Hand-over note: desk plotter for a start-up

The customer is a start-up that teaches drawing and coding. It needs a small pen plotter that stands beside a sheet of paper and draws simple line pictures. The first units must reach users soon, and what those users say may change the next ones. They expect about ten a year. It is a cheap product, and looking hand-built is no fault.

What it must do:
- Draw anywhere in a field of at least 40 x 40 mm, and lift the pen at least 3 mm between strokes.
- Close a figure, such as a square, to within 2 mm.
- Take 0.3 N upward and 0.15 N sideways at the nib.
- Carry their felt pen, 6 g at most. It is 74.5 mm long with its end plug and has an 8.4 mm barrel. The plug ends in a spigot 4.5 mm across and 2.5 mm high. A user must be able to change a dry pen without tools.

What it must fit:
- The part that stands on the desk may cover 120 x 40 mm at most, with the paper along its long side.
- No taller than 170 mm and no heavier than 300 g, as it travels in a school bag.
- Their controller gives 5 V and 3 A, with three servo pulse lines at 50 Hz, through a five-way socket at 2.54 mm pitch.
- Indoor use at 10 to 35 °C, in rooms that get damp in winter.

Our workshop has saws, a router, a mill, lathes, a laser cutter, a press brake, benders and printers for several plastics. Suppliers nearby do moulding, casting, plating, springs and circuit boards, and the usual catalogues deliver the next day.

---

**What the brief comes down to**

The far corner of a 40 x 40 mm field can lie about 90 mm from a shaft that stands beside the paper. At that reach the nib's 0.3 N tries to tip a light machine on a narrow foot. Ten units a year rule out moulds and dies, so pieces come from stock, a router, a printer or a catalogue.

**Reaching over the paper**

1. *An arm, not a gantry.* A gantry needs a rail or foot beyond the paper, and the 120 x 40 mm standing area forbids that. An arm reaches out from one side.

2. *Both arm servos stay off the arm.* A servo at the elbow would hang 9 g and a lead on a moving link. Instead two 9 g servos face each other on one upright axis. The lower one turns the main arm. The upper one turns a 33 mm crank, which sets the forearm's angle through a coupler. The moving links stay light and carry no wires.

3. *Two 50 mm links.* The controller keeps the angle between main arm and crank within 35 to 160 degrees. The pen then works from 100 × cos 72.5° = 30 mm to 100 × cos 10° = 98 mm from the shafts.

4. *Torque.* Drag costs each arm servo 0.15 N × 50 mm = 7.5 N mm. Greased pivots add an estimated 17 N mm, still to be tested. The sum is about 25 N mm, against 80 rated.

5. *Links of 3 mm faced MDF.* At the main arm's 7 mm neck, 25 mm from the shaft, the nib loads give 0.3 × 73 + 0.15 × 71 = 33 N mm. The section modulus is 7 × 3² / 6 = 10.5 mm³, so the stress there is about 3 MPa, against some 20 MPa that MDF bears in bending.

6. *Inner edges cut back.* Main arm and coupler share a level. With a coupler 11 mm wide all along, the two would touch at 157 degrees, inside the working range. Cut back to 6.5 mm, it touches only at 165.5.

**Pivots without wobble**

7. A plain screw through MDF is either loose or stiff, and damp changes which. Here an M3 screw and lock nut clamp a flanged brass bush under the upper link, so the nut is simply drawn tight. The lower link turns on the 4.95 mm journal between two greased nylon washers. A curved spring washer presses it to the flange with 5.5 N, which holds 5.5 N × 5.5 mm = 30 N mm of tilt. The elbow sees 0.3 × 50 + 0.15 × 71 = 26 N mm. The spring has 0.35 mm left for swelling.

**Lifting the pen**

8. *Lift the whole carriage.* A lifter at the pen would put another servo about 100 mm out. The third servo instead raises the carriage with both arm servos on it, a load of 1.2 N.

9. *An off-centre wheel on the base.* A screw of 1 mm pitch would rise only 0.44 mm in the servo's 160 degrees. A 33 mm wheel mounted 7.5 mm off centre lowers the pen 3.8 mm in 60.4 degrees. Three degrees more sink the carriage another 0.35 mm and press the nib on. At a friction of 0.2 the wheel needs 1.2 × (7.5 × sin 63.5° + 0.2 × 19.8) = 13 N mm plus guide friction, against 80 rated. With the pen up, the wheel's centre hangs under the shaft and the weight asks for no holding torque.

10. *Two rods and two long tubes.* The carriage must fall by its own weight. With 56 mm of guided length and a friction of 0.2, a force jams the slide only beyond 56 / 0.4 = 140 mm from the rods. The wheel pushes 14 mm away, and all the servos lie within 50 mm. PP sleeves on the steel rods run in polystyrene tubes with at least 0.1 mm of play.

**Standing still on a narrow foot**

11. The base is an MDF block of 100 x 32 x 18 mm on two rubber strips. Solid steel of that size would weigh 57.6 cm³ × 7.85 = 452 g, over the limit for the whole machine. A waxed laminate facing gives the wheel a hard, slick track.

**A carriage that its own rods align**

12. Two routed plates close on the tubes. The front tube has a round seat, which places the plate. The rear seat has a flat floor, 0.6 mm each way, so its tube settles on its own rod before the glue sets. Dowels through the plates place the two servo shelves and the lift bracket. All four brackets come from one 50 x 50 x 2 mm aluminium angle.

**Power and leads**

13. A small board on the carriage joins three servo plugs to one five-core cable, with a 1000 µF capacitor across the supply. Only that cable flexes with the lift, and a dab of glue takes its pull off the soldered cores. Spare servo lead hangs in loops behind the carriage.

**How the pieces are made**

- Base: sawn MDF, drilled in a jig.
- Facing: laser-cut laminate. Feet: cut from rubber sheet.
- Rods: steel wire cut to length, M6 thread rolled at the foot, zinc plated.
- Sleeves and slide tubes: extruded tube cut to length; the slide tubes are reamed.
- Tie, plates and links: routed from 3 mm faced MDF. Inside corners have a 2 mm radius for the cutter. Turning bores are reamed.
- Brackets: sawn angle with trimmed legs, milled or drilled, then tumbled.
- Wheel: printed in resin, which holds its fine ribs.
- Bushes: turned brass.
- Board: etched, drilled and soldered.
- Bought: servos with horns, screws, nuts, washers, dowels, pin headers, plugs, cable, capacitor, hot-melt glue and pen.

**Order of assembly**

1. Warm sleeves and rods to 95 °C in soapy water and push the sleeves on. Lap them once cold where the tubes run tight.
2. Glue facing and feet to the base. Clamp the rods between their nuts, slide on the tubes and glue on the tie.
3. Press the dowels into the right plate, close both plates on the tubes and glue. Check that the carriage falls freely.
4. Screw the outer lift bracket to the inner one. Build each servo into its bracket with its horn and its link or wheel. Drive the horn screw now, while a driver reaches it.
5. Glue the three brackets on over their dowels, then fit the board, cable and plugs.
6. Fit coupler, forearm and pen with greased washers, and tighten the lock nuts.
7. Calibrate the arm servos, and step the wheel down to the nib's first touch.

To change a pen, raise the carriage by hand and pull the barrel off its plug, which stays glued to the forearm. Then find the first touch again. Hot-melt joints let go when warmed, so a failed servo can be replaced.

**Check against the brief**

- Field of 40 x 40 mm: met, 45 x 44 mm with all four corners inside both servos' ranges.
- Pen lift of 3 mm: met, 3.8 mm.
- Figures closed to 2 mm: missed at the worst. One servo degree moves the pen 50 × π / 180 = 0.87 mm, so two arm servos that miss by a degree would use up 1.7 mm. The servos are therefore ordered to repeat to half a degree, or 0.44 mm each; all three are of one kind, so that one spare serves for any. They cost more, must still stall at 1 A, and their repeatability has to be measured on delivery. Slide play gives 0.15 / 21 × 116 = 0.83 mm either way at the far corner, and arm flex an estimated 0.8 mm. The 0.05 mm clearance at each of three pivots adds up to 3 × 0.05 × 50 / (33 × sin 140°) + 0.05 = 0.4 mm there. Together that is 2 × 0.44 + 2 × 0.83 + 0.8 + 0.4 = 3.7 mm. Light drag should do better; to be tested. Before release, a light spring must take up the slide's play, which leaves 2 × 0.44 + 0.8 + 0.4 = 2.1 mm. That is still over, so the bushes must also fit closer or the links be stiffer. The spring's force has to be worked out so that it withstands the drag and still lets the carriage fall.
- Nib loads: the links and pivots hold them. At the field's far edge the machine tips at 1.96 N × 16 / 96 = 0.33 N, too thin a margin over 0.3 N to count as met, since it rests on the estimated mass; the desk clamp described below has to secure it. Stretched straight out to 98 mm, beyond the field, it tips at 1.96 × 16 / 114 = 0.28 N. The servo's own plain bush takes about 40 N mm of tilt and has no rating for it; to be tested.
- Pen: 6 g weigh 0.06 N, well under the nib load, and the spigot fits a 4.6 mm hole. Change without tools: met.
- Standing area: met, 100 x 32 mm. The lead loops hang behind it, above the desk; only the cable lies on the desk.
- Height: met, 150 mm of the 170 mm allowed.
- Mass: estimated at 200 to 240 g, under the 300 g allowed. A 60 g desk clamp would bring that to as much as 300 g, with nothing to spare; to be weighed together. The tipping sums use the low end.
- Supply: met without reserve. Three stalled servos take 3 A. The cable ends in a five-way plug at 2.54 mm pitch, for ground, 5 V and the three pulse lines.
- Damp and warmth: play and springs allow for swelling; to be tested over a winter, and the hot-melt joints under load at 35 °C.
- Volume: met without moulds or dies. Cost: not costed; pieces and labour have to be priced before release.
- First units soon: no date is shown yet. No tooling holds them up, but the clamp, the slide's spring, the closer bushes or stiffer links and the selected servos do, and need a schedule.

The main danger is the narrow, loose foot: a push of 1.96 × 16 / 150 = 0.2 N at the rod tops topples the plotter. Before release, it needs a screw clamp to the desk's edge that comes off for the school bag, within the 120 x 40 mm and the 60 g still free; its jaw has to be sized for the users' desk tops, its grip has to be tested, and the start-up has to accept that the plotter can then stand only at an edge. The model doesn't yet have this clamp or the slide's spring. The servos have no brake, so the carriage may sink onto the nib when the plug is pulled. Whether the gears hold it has to be tried; if they don't, it needs a catch, which isn't drawn.

design.py (build123d, millimetres) builds the pieces and their assembly, and ends with product, the parts list, where each made piece names the folder of its shop programs. Its other words: bodies: what moves as one, the first standing still; joins: how the copies of a body hold; joints: a tree, each at 0 in the pose drawn; flexible: thin and springy; stops: copies that meet at the end of a range; loops: pins that close a linkage; followers: pushed along until they touch; cables: drawn only; order: each copy with the way it comes from, and how far; show: about six seconds of the product at work; yearly: how many are made in a year; spec: the ratings, loads, sizes and flows of such a product; drives: what moves each axis; tools: tool points with their payload. Part 1 of 2:

FILE: design.py
"""Desk pen plotter: a parallelogram arm on two micro servos, on a carriage that a third servo lifts."""
from math import acos, atan2, cos, degrees, hypot, radians, sin

from build123d import *


# Base and guides
base_length, base_width, base_thickness = 100, 32, 18
facing_thickness = 0.5  # laminate, kept waxed: the hard, slick face that the lift wheel skids on; its thickness
foot_width, foot_height, foot_corner = 13, 4, 1
rod_pitch = 21
rod_d, rod_thread = 5.3, 6  # M6-6g, rolled on wire of its pitch diameter
rod_thread_length = 29  # the thread runs out above the nut, and the sleeve stops on its end
rod_foot, rod_top, rod_chamfer = 0.5, 150, 0.5
rod_hole = 6.1
sleeve_length = 111
sleeve_d, sleeve_grip = 6.2, 0.1  # shrunk on its rod, the sleeve swells by its grip; it is lapped where that leaves under 0.1 of play in its tube
sheet = 3  # white-faced MDF: tie, plates and links
tie_length, tie_width, tie_corner, tie_hole = 37, 12, 1, 5.4
blend = 2  # inside corners of the routed pieces
lead_in = 0.3  # chamfer at the mouths of holes

# ISO 4032 and 4035 nuts (across flats, height), ISO 10511 lock nut, ISO 7089 washer (outside, bore, thickness)
m6_nut, m6_thin_nut = (10, 5.2), (10, 3)
m3_nut = (5.5, 2.4)
lock_nut_height = 4  # lock nuts under the links and the lift bracket, and the washers
m3_washer = (7, 3.2, 0.5)
# ISO 7045 pan head screws (thread, length, head diameter, head height)
pivot_screw, bracket_screw, horn_screw = (3, 14, 5.6, 2.4), (3, 12, 5.6, 2.4), (2, 5, 4, 1.6)

# Carriage
tube_d, tube_bore, tube_length = 7.9, 6.35, 56
plate_height, plate_width, plate_gap = 80, 29, 7.4
tube_seat_d = 7.938  # shallow seats for the tubes; the front one is round, and places the plate
tube_float = 0.6  # the rear seat has a flat floor, so far each way, on which its tube finds the rods' pitch
lug_length, lug_height, lug_pitch = 6, 3, 34  # the board stands off on these
angle_stock, angle_wall = 50, 2  # all four brackets come from one 50 x 50 x 2 angle, with its legs trimmed
dowel_d, long_dowel, short_dowel = 2, 16, 14  # ISO 2338 pins through both plates place the shelves and the lift bracket
dowels_from_heel, dowel_hole_depth, dowel_seat = (4, 21), 1.4, 1.9  # blind in the brackets, tight in the plates
shelf_length, shelf_leg, shelf_width, lower_shelf_top = 43, 31, 27, 63.5
inner_length, outer_length, bracket_leg, bracket_width = 46, 42, 21, 25
outer_x, outer_top = -30, 74.5
bracket_screw_x, bracket_screw_pitch, bracket_hole = -21, 13, 3.4
opening_length, opening_width, opening_corner = 23.3, 12.5, 1.25  # the standard opening for a 9 g servo case (SG90)

# SG90 servo; heights are taken from the face of the ears that bears on the bracket
case_length, case_width, case_corner = 23, 12, 1
case_below, case_above, dome_top = 18.5, 4.5, 8.5
shaft_from_end, dome_d, idler_boss_d, idler_boss_offset = 6, 11.3, 5.5, 6
ear_span, ear_thickness, ear_hole, ear_pitch, ear_slot = 32, 2.5, 2, 28, 1.2
seam_levels, seam = (-14.5, -3), 0.2
case_screw_pitch, case_screw_head, case_screw_cross = (19.6, 8.6), (2.2, 0.8), (1.3, 0.3, 0.4)
lead_level, lead_notch = -15.2, (1, 3.8, 1.4)
bush_play, gear_play = 0.04, 0.1
spline_d, spline_root, spline_teeth, spline_top = 4.8, 4.4, 20, 11.5
gear_d, gear_level, gear_width = 9.6, 5, 2  # output gear
horn_hub_d, horn_neck_d, horn_tip_d, horn_span, horn_arm = 7, 6.8, 4, 32, 1.5
horn_foot, horn_face, horn_recess = 9, 13, (4.6, 0.7)
horn_holes, horn_hole_d = (6, 8, 10, 12, 14), 1
bead_length, bead_width, bead_height, bead_corner, bead_round = 36, 19, 4, 4, 3  # an even bead of glue
horn_glue_length, horn_glue_width, horn_glue_height, horn_glue_round = 24, 11, 2.5, 2  # an even coat of glue
collar_length, collar_height, collar_round = 30, 2.2, 2  # an even bead of glue round the gear case
tube_glue_length, tube_glue_depth = 52, 3.5  # even fillets of glue between tube and plate
edge_glue_height, edge_glue_lap, edge_glue_round = 2.8, 2, 1.4  # even beads of glue along the brackets' edges
shelf_glue_length, bracket_glue_length = 23, 39

# Arm
shaft_x = 34.5
arm_length, crank_length, pen_reach = 50, 33, 50
arm_angle, crank_angle = -11, 74
arm_width, arm_root_d, arm_root_shift, arm_taper_end = 7, 13, -5, 25
arm_end_length, arm_end_width, arm_overhang = 14, 11.5, 8.5
crank_width, crank_root_d, crank_end_d = 11.5, 16, 14
coupler_width, coupler_end_d = 6.5, 11
forearm_width, elbow_boss_d, pad_d, tail_overhang = 11, 15.5, 14.5, 7.5
pivot_hole, pen_hole = 3.1, 4.6
horn_seat_depth, horn_seat_play, horn_screw_hole = 0.5, 0.2, 4.5  # the seat centres and drives its link
link_limits = (35, 160)  # the controller keeps the angle from main arm to crank within these
links_meet = (17.5, 165.5)  # the crank meets the forearm; the coupler meets the main arm
crank_limit = 119  # from +x; further on, the crank meets the cable anchor

# Pivots: screw and lock nut clamp a flanged brass bush under the upper link. The lower link turns on it between two
# greased nylon washers, and a curved spring washer presses it up to the flange with 5.5 N, which holds 30 N mm of tilt
link_bore, bush_clearance = 5, 0.05
flange_d, flange_thickness = 11, 0.8
washer_bore, washer_thickness = 5.3, 0.5
spring_d, spring_thickness, spring_free, spring_room = 9, 0.15, 0.9, 0.5

# Pen; heights are taken from the tip of the nib
pen_length, pen_d = 74.5, 8.4
pen_plug_height, pen_plug_round, pen_spigot = 6.5, 0.5, (4.5, 2.5)
pen_steps = [(3.6, 2), (4.4, 5), (5.6, 5.5), (6.2, 10), (7.4, 10.5)]  # diameter, height
pen_bore, pen_plug_depth, nib_d, nib_length, nib_point = 6.4, 5, 2, 12, 0.7
pen_overtravel = 0.35  # the carriage sinks so far past first touch; the arm flexes, and presses the nib on with 0.1 to 0.25 N

# Lift wheel
wheel_d, wheel_width, wheel_offset = 33, 7, 7.5
wheel_rim, wheel_web, wheel_round = 2, 2.5, 2
wheel_ribs, rib_width, rib_depth = 90, 0.5, 0.3
wheel_hub_d, wheel_hub_height, wheel_axle_hole, wheel_holes, wheel_hole_d = 5, 2.5, 2, 3, 5

# Perforated board on a 2.54 grid; places on it are (column, row) from its middle
grid, board_columns, board_rows, board_thickness, board_hole = 2.54, 7, 17, 1.6, 1
board_margin, board_corner, board_z = 1.6, 1, 81
header_rows = (3, 0, -3)  # crank, shoulder, lift
ground_column, plus_column, signal_column = 1, 0, -1
capacitor_row = 7
core_pads = {"ground": (3, 1), "plus": (-3, 1), "crank": (-3, 3), "shoulder": (-3, 0), "lift": (-3, -3)}
header_height, pin_side, pin_above, pin_below = 2.5, 0.64, 6, 3
plug_length, plug_thickness, plug_socket, plug_wire_hole, plug_window = 14, 2.6, 0.6, 1.4, (1.4, 0.6, 3)
plug_chamfer, plug_key = 0.6, (0.8, 1.6, 8)
capacitor_d, capacitor_height, capacitor_lead_d = 10.4, 21, 0.6
capacitor_rise, capacitor_standoff, capacitor_lead_bend = 7, 5.8, 1.5
capacitor_round, capacitor_waist, capacitor_vent_d = 0.8, 2.5, 7
capacitor_glue, capacitor_glue_round = (9, 8.5, 7.5), 2  # an even dab of glue under the can
wire_d, cable_d = 1.2, 3.5
core_d = 1  # five cores of AWG 26
cable_end, cable_heading, stripped_length = (-116, -57), 65, 12  # the plug to the controller lies on the table
sheath_end = (11.5, 15.5, 79)
anchor_size, anchor_round = (9, 8, 10), 2.5  # an even dab of glue round the end of the sheath

# Places that follow from the sizes
base_top = foot_height + base_thickness + facing_thickness
lift_shaft_z = base_top + wheel_d / 2 + wheel_offset  # the wheel's centre hangs under the shaft: pen up
sleeve_bore = rod_d - sleeve_grip
sleeve_foot = rod_foot + rod_thread_length
tie_z = sleeve_foot + sleeve_length
plate_face = plate_gap / 2 + sheet
case_middle = shaft_from_end - case_length / 2
shelf_opening_x = shaft_x + case_middle - plate_face
outer_opening_x = outer_top - lift_shaft_z + case_middle
lower_ears = lower_shelf_top - angle_wall
lower_level = lower_ears + horn_face - horn_seat_depth
upper_level = lower_level + sheet + washer_thickness + flange_thickness
upper_ears = upper_level + sheet - horn_seat_depth + horn_face
upper_heel, inner_heel = upper_ears - angle_wall, outer_top - 2 * angle_wall
carriage_middle = (lower_shelf_top + upper_heel) / 2
upper_dowels = [upper_heel + step for step in dowels_from_heel]
lower_dowels = [lower_shelf_top - step for step in dowels_from_heel]
plate_dowel_holes = [(z - carriage_middle, 0) for z in lower_dowels + upper_dowels]
inner_dowel_holes = [z - inner_heel for z in upper_dowels]
journal_d, journal_length = link_bore - bush_clearance, sheet + 2 * washer_thickness + spring_room
board_y = plate_width / 2 + lug_height
board_width, board_height = ((n - 1) * grid + 2 * board_margin for n in (board_columns, board_rows))
pen_gap = upper_level - pen_length
lift_stroke = pen_gap + pen_overtravel
pen_down, pen_pressed = (degrees(acos(1 - drop / wheel_offset)) for drop in (pen_gap, lift_stroke))
link_angle = crank_angle - arm_angle
lift_room = tie_z - carriage_middle - plate_height / 2
drop_room = carriage_middle - plate_height / 2 - base_top - m6_nut[1]
anchor_foot = sheath_end[2] - anchor_size[2] - 1


def toward(start, length, angle):
    return start[0] + length * cos(radians(angle)), start[1] + length * sin(radians(angle))


shaft = (shaft_x, 0)
elbow = toward(shaft, arm_length, arm_angle)
crank_pin = toward(shaft, crank_length, crank_angle)
tail_pin = toward(elbow, crank_length, crank_angle)
pen_at = toward(elbow, -pen_reach, crank_angle)

ON = (Align.CENTER, Align.CENTER, Align.MIN)
UNDER = (Align.CENTER, Align.CENTER, Align.MAX)
BAR = (Align.MIN, Align.MAX)
FLIP = Rot(180, 0, 0)


# Outlines that several pieces share
def horn_outline(play=0):
    """The two tapered arms of a servo horn."""
    tip_x, hub_r, tip_r = (horn_span - horn_tip_d) / 2, horn_hub_d / 2 + play, horn_tip_d / 2 + play
    lean = degrees(acos((hub_r - tip_r) / tip_x))
    tip = [toward((tip_x, 0), tip_r, a) for a in (-lean, 0, lean)]
    hub = [toward((0, 0), hub_r, a) for a in (lean, 90, 180 - lean)]
    with BuildSketch(mode=Mode.PRIVATE) as outline:
        with BuildLine():
            for side in (1, -1):
                tips, hubs = ([(side * x, side * y) for x, y in points] for points in (tip, hub))
                ThreePointArc(*tips)
                Line(tips[2], hubs[0])
                ThreePointArc(*hubs)
                Line(hubs[2], (-tips[0][0], -tips[0][1]))
        make_face()
    return outline.sketch


def spline_outline():
    """The servo's 20-tooth output spline."""
    step = 180 / spline_teeth
    with BuildSketch(mode=Mode.PRIVATE) as outline:
        Polygon(*[toward((0, 0), (spline_root if k % 2 else spline_d) / 2, k * step) for k in range(2 * spline_teeth)], align=None)
    return outline.sketch


def on_sides(vertices, *sides):
    """The vertices where the sides of a bar, at these y, run into its bosses."""
    return vertices.filter_by(lambda v: any(abs(v.Y - y) < 1e-6 for y in sides))


def with_lead_in(d):
    """The sizes of a countersunk hole whose mouth is broken by the lead-in."""
    return {"radius": d / 2, "counter_sink_radius": d / 2 + lead_in, "counter_sink_angle": 90}


# Base and guides
def make_base():
    with BuildPart() as base:
        Box(base_length, base_width, base_thickness, align=ON)
        with Locations((0, 0, base_thickness)), GridLocations(0, rod_pitch, 1, 2):
            CounterSinkHole(**with_lead_in(rod_hole))
    return base.part


def make_base_facing():
    with BuildPart() as facing:
        Box(base_length, base_width, facing_thickness, align=ON)
        with GridLocations(0, rod_pitch, 1, 2):
            Hole(rod_hole / 2 + lead_in)
    return facing.part


def make_foot():
    with BuildPart() as foot:
        with BuildSketch():
            RectangleRounded(foot_width, base_width, foot_corner)
        extrude(amount=foot_height)
    return foot.part


def make_guide_rod():
    with BuildPart() as rod:
        Cylinder(rod_d / 2, rod_top - rod_foot, align=ON)
        Cylinder(rod_thread / 2, rod_thread_length, align=ON)
        ends = rod.edges().filter_by(GeomType.CIRCLE).sort_by(Axis.Z)
        chamfer([ends[0], ends[-1]], rod_chamfer)
    return rod.part


def make_rod_sleeve():
    with BuildPart() as sleeve:
        with BuildSketch():
            Circle(sleeve_d / 2)
            Circle(sleeve_bore / 2, mode=Mode.SUBTRACT)
        extrude(amount=sleeve_length)
    return sleeve.part


def make_top_tie():
    with BuildPart() as tie:
        with BuildSketch():
            RectangleRounded(tie_length, tie_width, tie_corner)
        extrude(amount=sheet)
        with Locations((0, 0, sheet)), GridLocations(rod_pitch, 0, 2, 1):
            CounterSinkHole(**with_lead_in(tie_hole))
    return tie.part


# Carriage
def make_slide_tube():
    with BuildPart() as tube:
        Cylinder(tube_d / 2, tube_length)
        Hole(tube_bore / 2)
        chamfer(tube.edges().filter_by(GeomType.CIRCLE).group_by(SortBy.RADIUS)[0], lead_in)
    return tube.part


def make_carriage_plate():
    """Lies with its height along x, its rear edge toward +y and its inner face up."""
    with BuildPart() as plate:
        with BuildSketch() as outline:
            Rectangle(plate_height, plate_width)
            with Locations((0, plate_width / 2)), GridLocations(lug_pitch, 0, 2, 1):
                Rectangle(lug_length, 2 * lug_height)
            fillet(on_sides(outline.vertices(), plate_width / 2).sort_by(Axis.X)[1:-1], blend)
        extrude(amount=sheet)
        with BuildSketch(Plane.YZ):
            with Locations((-rod_pitch / 2, plate_face)):
                Circle(tube_seat_d / 2)
            with Locations((rod_pitch / 2, plate_face)):
                SlotCenterToCenter(2 * tube_float, tube_seat_d)
        extrude(amount=plate_height / 2, both=True, mode=Mode.SUBTRACT)
        with Locations((0, 0, sheet)), Locations(*plate_dowel_holes):
            CounterSinkHole(**with_lead_in(dowel_seat))
    return plate.part


def angle(length, leg, width, opening_x=None, screws_from=None, dowels_from=()):
    """Aluminium angle with its heel on the y axis: the long leg along +x, the short one along +z.
    screws_from: the plane on the short leg, midway between the screws, where they enter.
    dowels_from: a plane on the glued face at the mouth of each dowel hole."""
    with BuildPart() as bracket:
        with BuildSketch(Plane.XZ):
            Polygon((0, 0), (length, 0), (length, angle_wall), (angle_wall, angle_wall), (angle_wall, leg), (0, leg), align=None)
        extrude(amount=width / 2, both=True)
        if opening_x:
            with BuildSketch():
                with Locations((opening_x, 0)):
                    RectangleRounded(opening_length, opening_width, opening_corner)
            extrude(amount=angle_wall, mode=Mode.SUBTRACT)
            chamfer(bracket.faces().sort_by(Axis.Z)[0].inner_wires()[0].edges(), lead_in)
        if screws_from:
            with Locations(screws_from), GridLocations(bracket_screw_pitch, 0, 2, 1):
                CounterSinkHole(**with_lead_in(bracket_hole))
        for mouth in dowels_from:
            with Locations(mouth):
                CounterSinkHole(**with_lead_in(dowel_d), depth=dowel_hole_depth)
    return bracket.part


inner_screw_face = Plane.YZ.shift_origin((0, 0, -plate_face - bracket_screw_x)).offset(angle_wall)
outer_screw_face = -Plane.YZ.shift_origin((0, 0, bracket_screw_x - outer_x))


def make_servo_shelf():
    return angle(shelf_length, shelf_leg, shelf_width, opening_x=shelf_opening_x, dowels_from=[-Plane.YZ.shift_origin((0, 0, z)) for z in dowels_from_heel])


def make_inner_lift_bracket():
    return angle(inner_length, bracket_leg, bracket_width, screws_from=inner_screw_face, dowels_from=[-Plane.XY.shift_origin((x, 0, 0)) for x in inner_dowel_holes])


def make_outer_lift_bracket():
    return angle(outer_length, bracket_leg, bracket_width, opening_x=outer_opening_x, screws_from=outer_screw_face)


def make_lift_wheel():
    """The face with the horn's seat is up; the servo shaft lies at x = wheel_offset."""
    seat = horn_outline(horn_seat_play)
    with BuildPart() as wheel:
        Cylinder(wheel_d / 2, wheel_width, align=ON)
        fillet(wheel.edges().sort_by(Axis.Z)[-1], wheel_round)
        with BuildSketch():
            Circle(wheel_d / 2 - wheel_rim)
        extrude(amount=wheel_width - wheel_web, mode=Mode.SUBTRACT)
        with Locations((0, 0, wheel_width - wheel_web)):
            Cylinder(wheel_hub_d / 2, wheel_hub_height, align=UNDER)
        with BuildSketch():
            with PolarLocations(wheel_d / 2, wheel_ribs):
                Rectangle(2 * rib_depth, rib_width)
        extrude(amount=wheel_width - wheel_web, mode=Mode.SUBTRACT)
        with BuildSketch(Plane.XY.offset(wheel_width)):
            with Locations((wheel_offset, 0)):
                add(seat)
        extrude(amount=-horn_seat_depth, mode=Mode.SUBTRACT)
        Hole(wheel_axle_hole / 2)
        with PolarLocations(wheel_offset, wheel_holes):
            Hole(wheel_hole_d / 2)
    return wheel.part


# Links: each lies along +x from its first pivot. The outer edge (+y) of the main arm, the crank and the
# coupler is straight; the inner one is cut back, so that the loop folds further.
def make_main_arm():
    """Its horn seat is up here, and down in the robot."""
    outer, tip = arm_end_width / 2, arm_length + arm_overhang
    inner, shoulder = outer - arm_width, tip - arm_end_length
    root = (arm_root_shift, outer - arm_root_d / 2)
    to_taper = (arm_taper_end - root[0], inner - root[1])
    tangent = toward(root, arm_root_d / 2, degrees(atan2(to_taper[1], to_taper[0]) - acos(arm_root_d / 2 / hypot(*to_taper))))
    seat = horn_outline(horn_seat_play)
    with BuildPart() as arm:
        with BuildSketch() as outline:
            with BuildLine():
                Polyline(tangent, (arm_taper_end, inner), (shoulder, inner), (shoulder, -outer), (tip, -outer), (tip, outer), (root[0], outer))
                ThreePointArc((root[0], outer), toward(root, arm_root_d / 2, 180), tangent)
            make_face()
            fillet(outline.vertices().filter_by(lambda v: v.X > 0), blend)
        extrude(amount=sheet)
        with BuildSketch(Plane.XY.offset(sheet)):
            add(seat)
        extrude(amount=-horn_seat_depth, mode=Mode.SUBTRACT)
        Hole(horn_screw_hole / 2)
        with Locations(Pos(arm_length, 0) * FLIP):
            CounterSinkHole(**with_lead_in(link_bore))
    return arm.part


def make_crank():
    outer, seat = crank_end_d / 2, horn_outline(horn_seat_play)
    with BuildPart() as crank:
        with BuildSketch() as outline:
            Circle(crank_root_d / 2)
            with Locations((0, outer)):
                Rectangle(crank_length, crank_width, align=BAR)
            with Locations((crank_length, 0)):
                Circle(crank_end_d / 2)
            fillet(on_sides(outline.vertices(), outer, outer - crank_width).sort_by(Axis.X)[:-1], blend)
        extrude(amount=sheet)
        with BuildSketch(Plane.XY.offset(sheet)):
            add(seat)
        extrude(amount=-horn_seat_depth, mode=Mode.SUBTRACT)
        Hole(horn_screw_hole / 2)
        with Locations((crank_length, 0, sheet)):
            CounterSinkHole(**with_lead_in(pivot_hole))
    return crank.part


def make_coupler():
    outer, pivots = coupler_end_d / 2, [(0, 0), (arm_length, 0)]
    with BuildPart() as coupler:
        with BuildSketch() as outline:
            with Locations((0, outer)):
                Rectangle(arm_length, coupler_width, align=BAR)
            with Locations(*pivots):
                Circle(coupler_end_d / 2)
            fillet(on_sides(outline.vertices(), outer - coupler_width), blend)
        extrude(amount=sheet)
        with Locations((0, 0, sheet)), Locations(*pivots):
            CounterSinkHole(**with_lead_in(link_bore))
    return coupler.part


def make_forearm():
    """The elbow is at the origin, the tail toward +x and the pen pad toward -x."""
    tail_end = crank_length + tail_overhang - forearm_width / 2
    with BuildPart() as forearm:
        with BuildSketch() as outline:
            SlotCenterPoint(((tail_end - pen_reach) / 2, 0), (tail_end, 0), forearm_width)
            Circle(elbow_boss_d / 2)
            with Locations((-pen_reach, 0)):
                Circle(pad_d / 2)
            fillet(on_sides(outline.vertices(), -forearm_width / 2, forearm_width / 2).filter_by(lambda v: v.X < elbow_boss_d), blend)
        extrude(amount=sheet)
        with Locations((0, 0, sheet), (crank_length, 0, sheet)):
            CounterSinkHole(**with_lead_in(pivot_hole))
        with Locations((-pen_reach, 0)):
            Hole(pen_hole / 2)
    return forearm.part


def make_pivot_bush():
    """Stands on its flange here, and hangs from it in the robot."""
    with BuildPart() as bush:
        Cylinder(flange_d / 2, flange_thickness, align=ON)
        Cylinder(journal_d / 2, flange_thickness + journal_length, align=ON)
        chamfer(bush.edges().sort_by(Axis.Z)[-1], lead_in)
        with Locations(FLIP):
            CounterSinkHole(**with_lead_in(pivot_hole))
    return bush.part


# Electrics: on the board, x is the robot's -x, y is up, and the parts stand toward +z
def on_grid(column, row):
    return -column * grid, row * grid


def make_board():
    with BuildPart() as board:
        with BuildSketch():
            RectangleRounded(board_width, board_height, board_corner)
            with GridLocations(grid, grid, board_columns, board_rows):
                Circle(board_hole / 2, mode=Mode.SUBTRACT)
        extrude(amount=board_thickness)
    return board.part


def make_pin_header():
    """The insulating strip that holds three square pins at 2.54 pitch."""
    with BuildPart() as header:
        Box(3 * grid, grid, header_height, align=ON)
        with GridLocations(grid, 0, 3, 1):
            Box(pin_side, pin_side, header_height, align=ON, mode=Mode.SUBTRACT)
    return header.part


def make_header_pin():
    with BuildPart() as pin:
        with Locations((0, 0, -pin_below)):
            Box(pin_side, pin_side, pin_below + header_height + pin_above, align=ON)
    return pin.part


def plug(ways):
    """Socket housing at 2.54 pitch; the wires enter at the top."""
    with BuildPart() as housing:
        Box((ways - 1) * grid + plug_thickness, plug_thickness, plug_length, align=ON)
        chamfer(housing.edges().filter_by(Axis.Z).group_by(Axis.Y)[0], plug_chamfer)
        with GridLocations(grid, 0, ways, 1):
            Box(plug_socket, plug_socket, pin_above, align=ON, mode=Mode.SUBTRACT)
        with Locations((0, 0, pin_above)), GridLocations(grid, 0, ways, 1):
            Cylinder(plug_wire_hole / 2, plug_length - pin_above, align=ON, mode=Mode.SUBTRACT)
        with Locations((0, plug_thickness / 2, plug_length / 2)), GridLocations(grid, 0, ways, 1):
            Box(*plug_window, mode=Mode.SUBTRACT)
    return housing.part


def make_servo_plug():
    """5 V is on the middle pin, so a plug put on the wrong way round does no harm."""
    return plug(3)


def make_cable_plug():
    """A rib keys it in the controller's socket."""
    housing = plug(5)
    with BuildPart() as keyed:
        add(housing)
        with Locations((grid / 2, -plug_thickness / 2, 0)):
            Box(*plug_key, align=ON)
    return keyed.part


def make_cable_anchor():
    """Hot-melt glue that holds the sheath to the right plate and the board's edge; the sheath runs along z."""
    with BuildPart() as anchor:
        with Locations((plate_face - sheath_end[0], 0, 0)):
            Box(*anchor_size, align=(Align.MIN, Align.CENTER, Align.MIN))
        fillet(anchor.faces().sort_by(Axis.X)[-1].edges(), anchor_round)
        with Locations((-sheath_end[0], board_y - sheath_end[1], 0)):
            Box(board_width, anchor_size[1], anchor_size[2], align=(Align.CENTER, Align.MIN, Align.MIN), mode=Mode.SUBTRACT)
        Hole(cable_d / 2)
    return anchor.part


def make_capacitor():
    """The can stands above the board's edge on two bent leads; the origin is between their holes."""
    can = Plane(origin=(0, capacitor_rise, capacitor_standoff), x_dir=(1, 0, 0), z_dir=(0, 1, 0))
    with BuildPart() as capacitor:
        with Locations(can):
            Cylinder(capacitor_d / 2, capacitor_height, align=ON)
        fillet(capacitor.edges().filter_by(GeomType.CIRCLE), capacitor_round)
        with Locations(can.offset(capacitor_waist)):
            Torus((capacitor_d + capacitor_round) / 2, capacitor_round, mode=Mode.SUBTRACT)
        with Locations(can.offset(capacitor_height)):
            Cylinder(capacitor_vent_d / 2, seam, align=UNDER, mode=Mode.SUBTRACT)
        for x in (-grid, grid):
            with BuildLine() as lead:
                FilletPolyline((x, 0, -pin_below), (x, 0, capacitor_standoff), (x, capacitor_rise + 1, capacitor_standoff), radius=capacitor_lead_bend)
            with BuildSketch(Plane.XY.offset(-pin_below)):
                with Locations((x, 0)):
                    Circle(capacitor_lead_d / 2)
            sweep(path=lead.line)
    return capacitor.part


def make_capacitor_glue():
    """Hot-melt glue that buries the leads and seats the can on the board."""
    capacitor = make_capacitor()
    with BuildPart() as glue:
        with Locations((0, capacitor_rise, 0)):
            Box(*capacitor_glue, align=(Align.CENTER, Align.MAX, Align.MIN))
        fillet(glue.faces().sort_by(Axis.Z)[-1].edges().sort_by(Axis.Y)[:-1], capacitor_glue_round)
        add(capacitor, mode=Mode.SUBTRACT)
    return glue.part


# SG90 servo: the shaft is the z axis, and z = 0 is the bearing face of the ears
def servo_block():
    with BuildPart(mode=Mode.PRIVATE) as block:
        with BuildSketch(Plane.XY.offset(-case_below)):
            with Locations((case_middle, 0)):
                RectangleRounded(case_length, case_width, case_corner)
        extrude(amount=case_below + case_above)
        with Locations((case_middle, 0)):
            Box(ear_span, case_width, ear_thickness, align=UNDER)
    return block.part


def make_servo_case():
    block = servo_block()
    with BuildPart() as case:
        add(block)
        fillet(case.faces().sort_by(Axis.Z)[0].edges(), lead_in)
        chamfer(case.faces().sort_by(Axis.Z)[-1].edges(), lead_in)
        with BuildSketch(Plane.XY.offset(case_above)):
            Circle(dome_d / 2)
            with Locations((-idler_boss_offset, 0)):
                Circle(idler_boss_d / 2)
        extrude(amount=dome_top - case_above)
        chamfer(case.faces().sort_by(Axis.Z)[-1].edges(), lead_in)
        with BuildSketch():
            with Locations((case_middle, 0)):
                with GridLocations(ear_pitch, 0, 2, 1):
                    Circle(ear_hole / 2)
                with GridLocations(ear_span, 0, 2, 1):
                    Rectangle(ear_span - ear_pitch, ear_slot)
        extrude(amount=-ear_thickness, mode=Mode.SUBTRACT)
        for level in seam_levels:
            with BuildSketch(Plane.XY.offset(level)):
                with Locations((case_middle, 0)):
                    Rectangle(case_length + 1, case_width + 1)
                    RectangleRounded(case_length - 2 * seam, case_width - 2 * seam, case_corner - seam, mode=Mode.SUBTRACT)
            extrude(amount=seam, mode=Mode.SUBTRACT)
        with Locations((shaft_from_end, 0, lead_level)):
            Box(*lead_notch, mode=Mode.SUBTRACT)
        with Locations((case_middle, 0, -case_below)), GridLocations(*case_screw_pitch, 2, 2):
            Cylinder(case_screw_head[0] / 2 + seam, case_screw_head[1], align=ON, mode=Mode.SUBTRACT)
            Cylinder(case_screw_head[0] / 2, case_screw_head[1], align=ON)
            for turn in (0, 90):
                Box(*case_screw_cross, rotation=(0, 0, turn), align=ON, mode=Mode.SUBTRACT)
        with Locations((0, 0, -gear_play)):
            Cylinder(spline_d / 2 + bush_play, dome_top + gear_play, align=ON, mode=Mode.SUBTRACT)
        with Locations((0, 0, gear_level - gear_play)):
            Cylinder(gear_d / 2 + gear_play, gear_width + 2 * gear_play, align=ON, mode=Mode.SUBTRACT)
    return case.part


def make_servo_output():
    spline = spline_outline()
    with BuildPart() as output:
        Cylinder(spline_d / 2, dome_top, align=ON)
        with Locations((0, 0, gear_level)):
            Cylinder(gear_d / 2, gear_width, align=ON)
        with BuildSketch(Plane.XY.offset(dome_top)):
            add(spline)
        extrude(amount=spline_top - dome_top)
        with Locations((0, 0, spline_top)):
            Hole(horn_screw[0] / 2, horn_screw[1] + 1)
    return output.part


def make_servo_horn():
    arms, spline = horn_outline(), spline_outline()
    with BuildPart() as horn:
        with BuildSketch(Plane.XY.offset(horn_face)):
            add(arms)
            with Locations(*[(side * x, 0) for x in horn_holes for side in (-1, 1)]):
                Circle(horn_hole_d / 2, mode=Mode.SUBTRACT)
        extrude(amount=-horn_arm)
        with Locations((0, 0, horn_foot)):
            Cylinder(horn_neck_d / 2, horn_face - horn_foot, align=ON)
        with BuildSketch(Plane.XY.offset(horn_foot)):
            add(spline)
        extrude(amount=spline_top - horn_foot, mode=Mode.SUBTRACT)
        with Locations((0, 0, horn_face)):
            CounterBoreHole(horn_screw[0] / 2 + 0.1, horn_recess[0] / 2, horn_recess[1])
    return horn.part


def make_glue_bead():
    """Hot-melt glue, run round a servo's case and over its ears."""
    block = servo_block()
    with BuildPart() as bead:
        with BuildSketch():
            with Locations((case_middle, 0)):
                RectangleRounded(bead_length, bead_width, bead_corner)
        extrude(amount=-bead_height)
        fillet(bead.faces().sort_by(Axis.Z)[0].edges(), bead_round)
        add(block, mode=Mode.SUBTRACT)
    return bead.part


def make_glue_collar():
    """Hot-melt glue, run round a servo's gear case where it comes through the bracket."""
    block = servo_block()
    with BuildPart() as collar:
        with BuildSketch(Plane.XY.offset(angle_wall)):
            with Locations((case_middle, 0)):
                RectangleRounded(collar_length, bead_width, bead_corner)
        extrude(amount=collar_height)
        fillet(collar.faces().sort_by(Axis.Z)[-1].edges(), collar_round)
        add(block, mode=Mode.SUBTRACT)
    return collar.part


def make_tube_glue():
    """Hot-melt glue in the crevice between a slide tube, on the z axis, and the plate at +x."""
    with BuildPart() as glue:
        with BuildSketch():
            Rectangle(plate_gap / 2, tube_glue_depth, align=(Align.MIN, Align.MIN))
            Circle(tube_d / 2, mode=Mode.SUBTRACT)
        extrude(amount=tube_glue_length / 2, both=True)
    return glue.part


def edge_glue(length, leg_width):
    """Hot-melt glue along z, from the plate's face at x = 0 over the edge of a bracket's leg at y = 0."""
    ledge = (plate_width - leg_width) / 2
    with BuildPart() as glue:
        with Locations((0, -edge_glue_lap, 0)):
            Box(edge_glue_height, edge_glue_lap + ledge, length, align=(Align.MIN, Align.MIN, Align.CENTER))
        fillet(glue.faces().sort_by(Axis.X)[-1].edges(), edge_glue_round)
        Box(angle_wall, edge_glue_lap, length, align=(Align.MIN, Align.MAX, Align.CENTER), mode=Mode.SUBTRACT)
    return glue.part


def make_shelf_glue():
    return edge_glue(shelf_glue_length, shelf_width)


def make_bracket_glue():
    return edge_glue(bracket_glue_length, bracket_width)


def make_horn_glue():
    """Hot-melt glue that buries a horn's arms on the face of its link or wheel."""
    arms = horn_outline()
    with BuildPart() as glue:
        with BuildSketch(Plane.XY.offset(horn_face - horn_seat_depth)):
            SlotOverall(horn_glue_length, horn_glue_width)
        extrude(amount=-horn_glue_height)
        fillet(glue.faces().sort_by(Axis.Z)[0].edges(), horn_glue_round)
        with BuildSketch(Plane.XY.offset(horn_face)):
            add(arms)
        extrude(amount=-horn_arm, mode=Mode.SUBTRACT)
        Hole(horn_neck_d / 2)
    return glue.part


# Felt pen: the tip of the nib is the origin
def make_pen_barrel():
    top = pen_length - pen_plug_height
    with BuildPart() as barrel:
        with BuildSketch(Plane.XZ):
            inside = [(pen_bore / 2, top), (pen_bore / 2, top - pen_plug_depth), (pen_bore / 2 - 0.5, nib_length), (nib_d / 2, nib_length), (nib_d / 2, pen_steps[0][1])]
            Polygon(*[(d / 2, z) for d, z in pen_steps], (pen_d / 2, top), *inside, align=None)
        revolve(axis=Axis.Z)
    return barrel.part


def make_pen_plug():
    with BuildPart() as plug_body:
        with Locations((0, 0, pen_length)):
            Cylinder(pen_d / 2, pen_plug_height, align=UNDER)
            fillet(plug_body.edges().filter_by(GeomType.CIRCLE), pen_plug_round)
            Cylinder(pen_bore / 2, pen_plug_height + pen_plug_depth, align=UNDER)
            Cylinder(pen_spigot[0] / 2, pen_spigot[1], align=ON)
        chamfer(plug_body.edges().sort_by(Axis.Z)[-1], lead_in)
    return plug_body.part


def make_pen_nib():
    with BuildPart() as nib:
        Cylinder(nib_d / 2, nib_length, align=ON)
        chamfer(nib.edges().sort_by(Axis.Z)[0], nib_point)
    return nib.part


# Standard parts
def pan_screw(d, length, head_d, head_height):
    with BuildPart() as screw:
        Cylinder(head_d / 2, head_height, align=ON)
        fillet(screw.edges().sort_by(Axis.Z)[-1], 0.55 * head_height)
        Cylinder(d / 2, length, align=UNDER)
        chamfer(screw.edges().sort_by(Axis.Z)[0], 0.12 * d)
        with Locations((0, 0, head_height)):
            for turn in (0, 90):
                Box(d, d / 4, head_height / 2, rotation=(0, 0, turn), align=UNDER, mode=Mode.SUBTRACT)
    return screw.part


def hex_nut(d, flats, height, collar_top=None):
    with BuildPart() as nut:
        Cylinder(0.6 * flats, height, align=ON)
        chamfer(nut.edges().filter_by(GeomType.CIRCLE), 0.09 * flats)
        with BuildSketch():
            RegularPolygon(flats / 2, 6, major_radius=False)
        extrude(amount=height, mode=Mode.INTERSECT)
        if collar_top:
            with Locations((0, 0, height)):
                Cone(0.47 * flats, 0.4 * flats, collar_top - height, align=ON)
        Hole(d / 2)
    return nut.part


def flat_washer(d, bore, thickness):
    with BuildPart() as washer:
        Cylinder(d / 2, thickness, align=ON)
        Hole(bore / 2)
    return washer.part


def make_spring_washer():
    """At its free height: its tips reach into the nylon washer by as much as they are pressed down."""
    rise = spring_free - spring_thickness
    bow = spring_d ** 2 / (8 * rise) + rise / 2
    with BuildPart() as spring:
        with BuildSketch(Plane.XZ):
            with Locations((0, bow + spring_thickness)):
                Circle(bow + spring_thickness)
                Circle(bow, mode=Mode.SUBTRACT)
        extrude(amount=spring_d, both=True)
        Cylinder(spring_d / 2, spring_d, mode=Mode.INTERSECT)
        Hole(washer_bore / 2)
    return spring.part


def dowel(length):
    with BuildPart() as pin:
        Cylinder(dowel_d / 2, length, align=ON)
        chamfer(pin.edges().filter_by(GeomType.CIRCLE), dowel_d / 10)
    return pin.part

if __name__ == "__main__":
    rod, sleeve, tube, plate, shelf = make_guide_rod(), make_rod_sleeve(), make_slide_tube(), make_carriage_plate(), make_servo_shelf()
    case, output, horn, bead = make_servo_case(), make_servo_output(), make_servo_horn(), make_glue_bead()
    foot, horn_glue, collar, tube_glue = make_foot(), make_horn_glue(), make_glue_collar(), make_tube_glue()
    shelf_glue, bracket_glue, long_pin, short_pin = make_shelf_glue(), make_bracket_glue(), dowel(long_dowel), dowel(short_dowel)
    bush, spring, washer = make_pivot_bush(), make_spring_washer(), flat_washer(flange_d, washer_bore, washer_thickness)
    header, pin, servo_plug = make_pin_header(), make_header_pin(), make_servo_plug()
    rod_nut, base_nut = hex_nut(rod_thread, *m6_nut), hex_nut(rod_thread, *m6_thin_nut)
    nut_washer, lock_nut = flat_washer(*m3_washer), hex_nut(pivot_screw[0], *m3_nut, lock_nut_height)
    pivot, bracket_bolt, horn_bolt = pan_screw(*pivot_screw), pan_screw(*bracket_screw), pan_screw(*horn_screw)

    rods = (-rod_pitch / 2, rod_pitch / 2)
    feet = GridLocations(base_length - foot_width, 0, 2, 1).locations
    dowel_place = Pos(long_dowel / 2, 0, 0) * Rot(0, -90, 0)
    crevices = [Pos(0, 0, carriage_middle) * side * Pos(0, rod_pitch / 2) * plate_side for side in (FLIP, Rot()) for plate_side in (Rot(0, 180, 0), Rot())]
    shelf_seams = [Pos(plate_face, 0, heel + way * (angle_wall + shelf_glue_length / 2)) * side * Pos(0, shelf_width / 2)
                   for heel, way in ((lower_shelf_top, -1), (upper_heel, 1)) for side in (FLIP, Rot())]
    bracket_seams = [Pos(-plate_face, 0, inner_heel + inner_length - bracket_glue_length / 2) * Rot(0, 180, 0) * side * Pos(0, bracket_width / 2) for side in (FLIP, Rot())]
    bracket_holes = [(bracket_screw_x, y) for y in (-bracket_screw_pitch / 2, bracket_screw_pitch / 2)]
    pivots = (crank_pin, elbow, tail_pin)
    over_links, under_links, bush_end = lower_level + sheet, lower_level - washer_thickness, upper_level - flange_thickness - journal_length
    # Shoulder, crank and lift servo, and the turn of each one's shaft
    servos = [Pos(*shaft, lower_ears), Pos(*shaft, upper_ears) * FLIP, Pos(outer_x, 0, lift_shaft_z) * Rot(0, 90, 0)]
    shafts = [servo * Rot(0, 0, turn) for servo, turn in zip(servos, (arm_angle, -crank_angle, 0))]
    on_horn = Pos(0, 0, horn_face - horn_seat_depth) * FLIP
    board_place = Location(Plane(origin=(0, board_y, board_z), x_dir=(-1, 0, 0), z_dir=(0, 1, 0)))
    headers = [board_place * Pos(*on_grid(plus_column, row), board_thickness) for row in header_rows]
    capacitor_place = board_place * Pos(*on_grid(plus_column, capacitor_row), board_thickness)
    on_table = Pos(*cable_end, cable_d / 2) * Rot(0, 0, cable_heading - 90) * Rot(-90, 0, 0) * Pos(0, 0, -plug_length)

    assembly = Compound(children=[
        Pos(0, 0, foot_height) * make_base(),  # Base-1
        Pos(0, 0, base_top - facing_thickness) * make_base_facing(),  # Base facing-1
        *[place * foot for place in feet],  # Foot
        *[Pos(0, y, rod_foot) * rod for y in rods],  # Guide rod
        *[Pos(0, y, base_top) * Rot(0, 0, 30) * rod_nut for y in rods],  # Rod nut
        *[Pos(0, y, foot_height) * FLIP * Rot(0, 0, 30) * base_nut for y in rods],  # Base nut
        *[Pos(0, y, sleeve_foot) * sleeve for y in rods],  # Rod sleeve
        Pos(0, 0, tie_z + sheet) * Rot(0, 0, 90) * FLIP * make_top_tie(),  # Top tie-1
        *[Pos(0, y, carriage_middle) * tube for y in rods],  # Slide tube
        *[Pos(side * plate_face, 0, carriage_middle) * Rot(0, -side * 90, 0) * plate for side in (-1, 1)],  # Carriage plate
        *[place * tube_glue for place in crevices],  # Tube glue
        *[Pos(0, 0, z) * dowel_place * long_pin for z in upper_dowels],  # Long dowel
        *[Pos(0, 0, z) * dowel_place * short_pin for z in lower_dowels],  # Short dowel
        Pos(plate_face, 0, lower_shelf_top) * FLIP * shelf,  # Servo shelf-1
        Pos(plate_face, 0, upper_heel) * shelf,  # Servo shelf-2
        Pos(-plate_face, 0, inner_heel) * Rot(0, -90, 0) * make_inner_lift_bracket(),  # Inner lift bracket-1
        Pos(outer_x, 0, outer_top) * Rot(0, 90, 0) * make_outer_lift_bracket(),  # Outer lift bracket-1
        *[Pos(*at, outer_top) * bracket_bolt for at in bracket_holes],  # Bracket screw
        *[Pos(*at, inner_heel) * FLIP * lock_nut for at in bracket_holes],  # Bracket nut
        *[place * shelf_glue for place in shelf_seams],  # Shelf glue
        *[place * bracket_glue for place in bracket_seams],  # Bracket glue
        *[servo * case for servo in servos],  # Servo case
        *[servo * bead for servo in servos],  # Glue bead
        *[servo * collar for servo in (servos[0], servos[2])],  # Glue collar
        *[place * output for place in shafts],  # Servo output
        *[place * horn for place in shafts],  # Servo horn
        *[place * horn_glue for place in shafts],  # Horn glue
        *[place * Pos(0, 0, horn_face - horn_recess[1]) * horn_bolt for place in shafts],  # Horn screw
        shafts[0] * on_horn * Pos(0, 0, -sheet) * make_main_arm(),  # Main arm-1
        shafts[1] * on_horn * Pos(0, 0, -sheet) * make_crank(),  # Crank-1
        shafts[2] * on_horn * Rot(0, 0, 180) * Pos(-wheel_offset, 0, -wheel_width) * make_lift_wheel(),  # Lift wheel-1
        Pos(*crank_pin, lower_level) * Rot(0, 0, arm_angle) * make_coupler(),  # Coupler-1
        Pos(*elbow, upper_level) * Rot(0, 0, crank_angle) * make_forearm(),  # Forearm-1
        *[Pos(*at, upper_level + sheet) * pivot for at in pivots],  # Pivot screw
        *[Pos(*at, upper_level) * FLIP * bush for at in pivots],  # Pivot bush
        *[Pos(*at, level) * washer for level in (over_links, under_links) for at in pivots],  # Nylon washer
        *[Pos(*at, bush_end) * spring for at in pivots],  # Spring washer
        *[Pos(*at, bush_end) * FLIP * nut_washer for at in pivots],  # Nut washer
        *[Pos(*at, bush_end - m3_washer[2]) * FLIP * lock_nut for at in pivots],  # Lock nut
        Pos(*pen_at, pen_gap) * make_pen_barrel(),  # Pen barrel-1
        Pos(*pen_at, pen_gap) * make_pen_plug(),  # Pen plug-1
        Pos(*pen_at, pen_gap) * make_pen_nib(),  # Pen nib-1
        board_place * make_board(),  # Board-1
        *[place * header for place in headers],  # Pin header
        *[place * Pos(column * grid, 0) * pin for place in headers for column in (-1, 0, 1)],  # Header pin
        *[place * Pos(0, 0, header_height) * servo_plug for place in headers],  # Servo plug
        capacitor_place * make_capacitor(),  # Capacitor-1
        capacitor_place * make_capacitor_glue(),  # Capacitor glue-1
        Pos(*sheath_end[:2], anchor_foot) * make_cable_anchor(),  # Cable anchor-1
        on_table * make_cable_plug(),  # Cable plug-1
    ])


def copies(name, *numbers):
    return [f"{name}-{n}" for n in numbers]


def turning(n):
    return [f"Servo output-{n}", f"Servo horn-{n}", f"Horn glue-{n}", f"Horn screw-{n}"]


def pins(n):
    return copies("Header pin", 3 * n - 2, 3 * n - 1, 3 * n)


def pivot_set(n):
    return [f"Pivot screw-{n}", f"Pivot bush-{n}", *copies("Nylon washer", n, n + 3), f"Spring washer-{n}", f"Nut washer-{n}", f"Lock nut-{n}"]


def put(names, way=None, travel=20):
    step = {"put": [names] if isinstance(names, str) else names}
    return {**step, "from": way, "travel": travel} if way else step


def pour(*names):
    return {"put": list(names), "in_place": "poured"}


def open_pivots(*numbers):
    """Screws through the upper link, with the bushes and their first washers."""
    return [put(copies("Pivot screw", *numbers), UP), put(copies("Pivot bush", *numbers), DOWN), put(copies("Nylon washer", *numbers), DOWN)]


def close_pivots(*numbers):
    """What follows under the lower link; each lock nut is drawn tight against its bush."""
    return [put(copies("Nylon washer", *(n + 3 for n in numbers)), DOWN), *(put(copies(name, *numbers), DOWN) for name in ("Spring washer", "Nut washer", "Lock nut"))]


def servo_group(name, n, bracket_steps, driven, way, *collar):
    """A servo in its bracket, with its horn and what that drives; way is where the shaft points."""
    return {"group": name, "steps": [
        *bracket_steps, put([f"Servo case-{n}", f"Servo output-{n}"], [-v for v in way]), pour(f"Glue bead-{n}", *collar),
        put(f"Servo horn-{n}", way), put(driven, way), pour(f"Horn glue-{n}"), put(f"Horn screw-{n}", way)]}


def run(body, points, first=None, last=None):
    """A cable's way through the points, each taken in the direction of its neighbours."""
    points = [Vector(p) for p in points]
    ways = [(b - p).normalized() + (p - a).normalized() for a, p, b in zip(points, points[1:], points[2:])]
    ways = [Vector(first or points[1] - points[0]), *ways, Vector(last or points[-1] - points[-2])]
    return [[body, [round(v, 2) for v in p], [round(v, 3) for v in way.normalized()]] for p, way in zip(points, ways)]


def servo_lead(way, first, row):
    """Brown, red and orange wire side by side along (point, side of the brown wire), ending in the plug of that row."""
    plug_foot = board_y + board_thickness + header_height
    wires = []
    for column, colour in ((ground_column, "#5a3028"), (plus_column, "#c02828"), (signal_column, "#e88a28")):
        points = [Vector(point) + Vector(side).normalized() * wire_d * column for point, side in way]
        points += [(column * grid, plug_foot + y, board_z + row * grid) for y in (plug_length + 1, pin_above)]
        wires.append({"d": wire_d, "finish": f"{colour} plastic", "through": run("carriage", points, first, FRONT)})
    return wires


def sheath():
    """The way of the black cable: along the table, and up the back of the carriage."""
    return [*run("frame", cable_on_table, (*toward((0, 0), 1, cable_heading), 0), (1, -0.3, 0.4)), *run("carriage", cable_on_carriage, (0, -0.4, 1), UP)]


def core(place, name, colour):
    """A core of the black cable: from its place in the plug, through the sheath, behind the board and into its hole."""
    mouth = toward(cable_end, place * grid, cable_heading + 90)
    in_plug = run("frame", [(*at, cable_d / 2) for at in (toward(mouth, pin_above - plug_length, cable_heading), mouth)])
    column, row = core_pads[name]
    x, y, z = column * grid, plate_width / 2 + core_d * 0.6, board_z + row * grid
    behind = [["carriage", [plate_face, y, sheath_end[2] + 2 * grid], LEFT], ["carriage", [x + 3 * core_d, y, z], LEFT]] if column < 0 else []
    return {"d": core_d, "finish": f"{colour} plastic", "through": [*in_plug, *sheath(), *behind, ["carriage", [x, board_y + core_d, z], BACK]]}


def pen_to(x, y):
    """The two servo angles, from the pose as drawn, that put the pen over (x, y)."""
    reach, bearing = hypot(x - shaft_x, y), degrees(atan2(y, x - shaft_x))
    spread = degrees(acos(reach / (arm_length + pen_reach)))
    return {"shoulder": round(bearing + spread - arm_angle, 1), "crank": round(bearing - spread + 180 - crank_angle, 1)}


UP, DOWN, RIGHT, LEFT, BACK, FRONT = [0, 0, 1], [0, 0, -1], [1, 0, 0], [-1, 0, 0], [0, 1, 0], [0, -1, 0]
SERVO, PEN = "SG90-size micro servo 9 g, repeats to 0.5 degree, 4.8 to 6 V, 1 A stalled", "felt pen, shortened"
HEADER = "pin header 1 x 3, 2.54 mm, 3 A"
GLUE = {"bought": "hot-melt glue, EVA resin", "material": "resin", "finish": "clear"}  # the glue is EVA from a gun, and lets go when warmed
WHITE, ALUMINIUM = "#e6e2de plastic", "aluminium 6063-T6"  # the MDF comes faced with melamine; its cut edges stay brown
lead_x = shaft_x + shaft_from_end
sheath_start = toward(cable_end, stripped_length, cable_heading)
core_colours = {"ground": "#202020", "plus": "#c02828", "crank": "#e8c020", "shoulder": "#303060", "lift": "#1c7c68"}
# Each lead turns back along its servo, and hangs its spare length in a loop behind the carriage
crank_lead = [((lead_x, 0, upper_ears - lead_level), BACK), ((44.5, 4.5, 108), (-1, 0, -1)), ((40, 10, 106), DOWN), ((28, 11, 101), DOWN), ((17, 16, 97), (0, -1, -1)),
              ((15, 30, 98), (-1, 0, -1)), ((12, 43, 93), LEFT), ((6, 52, 75), LEFT), ((0, 55, 50), LEFT), ((-5, 64, 28), LEFT), ((-10, 66, 14), (-1, 0, 1)),
              ((-14, 59, 16), (1, -1, 1)), ((-14, 50, 32), RIGHT), ((-14, 44, 47), RIGHT), ((-9, 47, 64), RIGHT), ((-2, 48, 78), RIGHT), ((0, 44, 86), RIGHT)]
shoulder_lead = [((lead_x, 0, lower_ears + lead_level), FRONT), ((44.5, 4.5, 47), (1, 0, 1)), ((40, 10, 49), UP), ((28, 13, 52), UP), ((16, 22, 53), (1, 1, 1)),
                 ((8, 36, 50), RIGHT), ((4, 46, 38), RIGHT), ((1, 50, 18), RIGHT), ((0, 56, 10), RIGHT), ((1, 61, 18), RIGHT), ((1, 52, 42), RIGHT), ((0, 47, 64), RIGHT),
                 ((0, 44, 77), RIGHT)]
lift_lead = [((outer_x + lead_level, 0, lift_shaft_z - shaft_from_end), FRONT), ((-44, 5, 35), (-1, 0, -1)), ((-42, 10.5, 41), LEFT), ((-37, 12, 56), LEFT),
             ((-34, 8, 71), (-1, 1, 0)), ((-28, 2, 77.5), BACK), ((-19, 0, 77.5), BACK), ((-12, 6, 78), LEFT), ((-12, 18, 74), LEFT), ((-8, 30, 64), LEFT),
             ((-5, 44, 52), LEFT), ((-8, 55, 28), LEFT), ((-9, 54, 15), (-1, 0, 1)), ((-9, 47, 16), (1, -1, 1)), ((-7, 44, 30), RIGHT), ((-4, 47, 52), RIGHT), ((0, 44, 69), RIGHT)]
# The black cable rises with slack for the lift; its anchor on the carriage takes any pull off the soldered cores
cable_on_table = [(*at, cable_d / 2) for at in (sheath_start, (-101, -25), (-77, 0), (-54, 20), (-25, 34))] + [(-4, 34, 4)]
cable_on_carriage = [(8.5, 21, 28), (*sheath_end[:2], 50), (*sheath_end[:2], anchor_foot), sheath_end]
drawing = [(30, -78), (30, -54), (55, -36), (80, -54), (80, -78), (55, -78), (30, -78)]
parked = (95, -20)
dowels = [*copies("Long dowel", 1, 2), *copies("Short dowel", 1, 2)]
tube_fillets, shelf_beads = copies("Tube glue", 1, 2, 3, 4), copies("Shelf glue", 1, 2, 3, 4)

product = {
    "name": "Servo pen plotter arm",
    "yearly": 10,
    "pieces": {
        "Base": {"folder": "base", "material": "MDF", "finish": "MDF"},
        "Base facing": {"folder": "base_facing", "material": "phenolic laminate", "finish": "cherry"},
        "Foot": {"folder": "foot", "material": "rubber", "finish": "#4c3530 rubber"},
        "Guide rod": {"folder": "guide_rod", "material": "mild steel S235", "finish": "zinc steel",
                      "threads": [{"male": True, "d": rod_thread, "pitch": 1, "from": [0, 0, 0], "to": [0, 0, rod_thread_length]}]},
        "Rod sleeve": {"folder": "rod_sleeve", "material": "PP", "finish": "#8fb2e6 plastic"},
        "Top tie": {"folder": "top_tie", "material": "MDF", "finish": WHITE},
        "Slide tube": {"folder": "slide_tube", "material": "PS", "finish": "#1d5c58 plastic"},
        "Carriage plate": {"folder": "carriage_plate", "material": "MDF", "finish": "#b8aa9c plastic"},
        "Servo shelf": {"folder": "servo_shelf", "material": ALUMINIUM, "finish": "aluminium"},
        "Inner lift bracket": {"folder": "inner_lift_bracket", "material": ALUMINIUM, "finish": "aluminium"},
        "Outer lift bracket": {"folder": "outer_lift_bracket", "material": ALUMINIUM, "finish": "aluminium"},
        "Lift wheel": {"folder": "lift_wheel", "material": "resin", "finish": "#e8b010 plastic"},
        "Main arm": {"folder": "main_arm", "material": "MDF", "finish": "#e2d2c6 plastic"},
        "Crank": {"folder": "crank", "material": "MDF", "finish": WHITE},
        "Coupler": {"folder": "coupler", "material": "MDF", "finish": WHITE},
        "Forearm": {"folder": "forearm", "material": "MDF", "finish": WHITE},
        "Pivot bush": {"folder": "pivot_bush", "material": "brass C360", "finish": "brass"},
        "Board": {"folder": "board", "material": "FR4", "finish": "#a85a22 plastic"},
        "Long dowel": {"bought": f"ISO2338 {dowel_d}x{long_dowel}"},
        "Short dowel": {"bought": f"ISO2338 {dowel_d}x{short_dowel}"},
        "Rod nut": {"bought": "ISO4032 M6"},
        "Base nut": {"bought": "ISO4035 M6"},
        "Bracket screw": {"bought": "ISO7045 M3x12"},
        "Bracket nut": {"bought": "ISO10511 M3"},
        "Pivot screw": {"bought": "ISO7045 M3x14"},
        "Nylon washer": {"bought": f"nylon thrust washer {washer_bore} x {flange_d} x {washer_thickness}", "material": "PA6", "finish": "white plastic"},
        "Spring washer": {"bought": f"curved spring washer {washer_bore} x {spring_d} x {spring_thickness}, {spring_free} free, 5.5 N at {spring_room}",
                          "material": "stainless spring steel 301", "finish": "stainless steel", "flexible": True},
        "Nut washer": {"bought": "ISO7089 M3"},
        "Lock nut": {"bought": "ISO10511 M3"},
        "Horn screw": {"bought": "ISO7045 M2x5"},
        "Servo case": {"bought": SERVO, "material": "PC", "finish": "#14208c plastic", "grams": 8.6},
        "Servo output": {"bought": SERVO, "material": "PA6", "finish": "white plastic", "grams": 0.4,
                         "threads": [{"male": False, "d": 2, "pitch": 0.4, "from": [0, 0, spline_top], "to": [0, 0, spline_top - horn_screw[1] - 1]}]},
        "Servo horn": {"bought": "two-armed horn for a 4.8 mm, 20-tooth spline", "material": "PA6", "finish": "white plastic", "grams": 0.4},
        "Glue bead": {**GLUE, "grams": 1},
        "Horn glue": {**GLUE, "grams": 0.3},
        "Glue collar": {**GLUE, "grams": 0.4},
        "Tube glue": {**GLUE, "grams": 0.06},
        "Shelf glue": {**GLUE, "grams": 0.08},
        "Bracket glue": {**GLUE, "grams": 0.2},
        "Capacitor glue": {**GLUE, "grams": 0.5},
        "Cable anchor": {**GLUE, "grams": 0.5},
        "Pen barrel": {"bought": PEN, "material": "PP", "finish": "#4a2c96 plastic", "grams": 3},
        "Pen plug": {"bought": PEN, "material": "PS", "finish": "#bfe0a0 plastic", "grams": 0.6},
        "Pen nib": {"bought": PEN, "material": "felt", "finish": "#24143c plastic", "grams": 0.1},
        "Pin header": {"bought": HEADER, "material": "PBT-GF30", "finish": "black plastic", "grams": 0.07},
        "Header pin": {"bought": HEADER, "material": "brass C260", "finish": "brass", "grams": 0.04},
        "Servo plug": {"bought": "servo plug, 3-way, 2.54 mm, 3 A", "finish": "black plastic", "grams": 0.5},
        "Capacitor": {"bought": "electrolytic capacitor 1000 uF 16 V, 10 x 21", "finish": "#e8803c plastic", "grams": 2.5},
        "Cable plug": {"bought": "power and signal plug, 5-way, 2.54 mm, 5 V 3 A supply inlet", "finish": "black plastic", "grams": 0.8},
    },
    "bodies": {
        "frame": ["Base-1"],
        "carriage": [*copies("Slide tube", 1, 2), *copies("Carriage plate", 1, 2), *copies("Servo shelf", 1, 2), "Inner lift bracket-1", "Outer lift bracket-1",
                     *copies("Bracket screw", 1, 2), *copies("Bracket nut", 1, 2), *copies("Servo case", 1, 2, 3),
                     *copies("Glue bead", 1, 2, 3), "Board-1", *copies("Pin header", 1, 2, 3), *pins(1), *pins(2), *pins(3),
                     *copies("Servo plug", 1, 2, 3), "Capacitor-1", "Capacitor glue-1", "Cable anchor-1", *dowels,
                     *copies("Glue collar", 1, 2), *tube_fillets, *shelf_beads, *copies("Bracket glue", 1, 2)],
        "main arm": ["Main arm-1", *turning(1)],
        "crank": ["Crank-1", *turning(2), *pivot_set(1)],
        "wheel": ["Lift wheel-1", *turning(3)],
        "coupler": ["Coupler-1"],
        "forearm": ["Forearm-1", *pivot_set(2), *pivot_set(3), "Pen barrel-1", "Pen plug-1", "Pen nib-1"],
    },
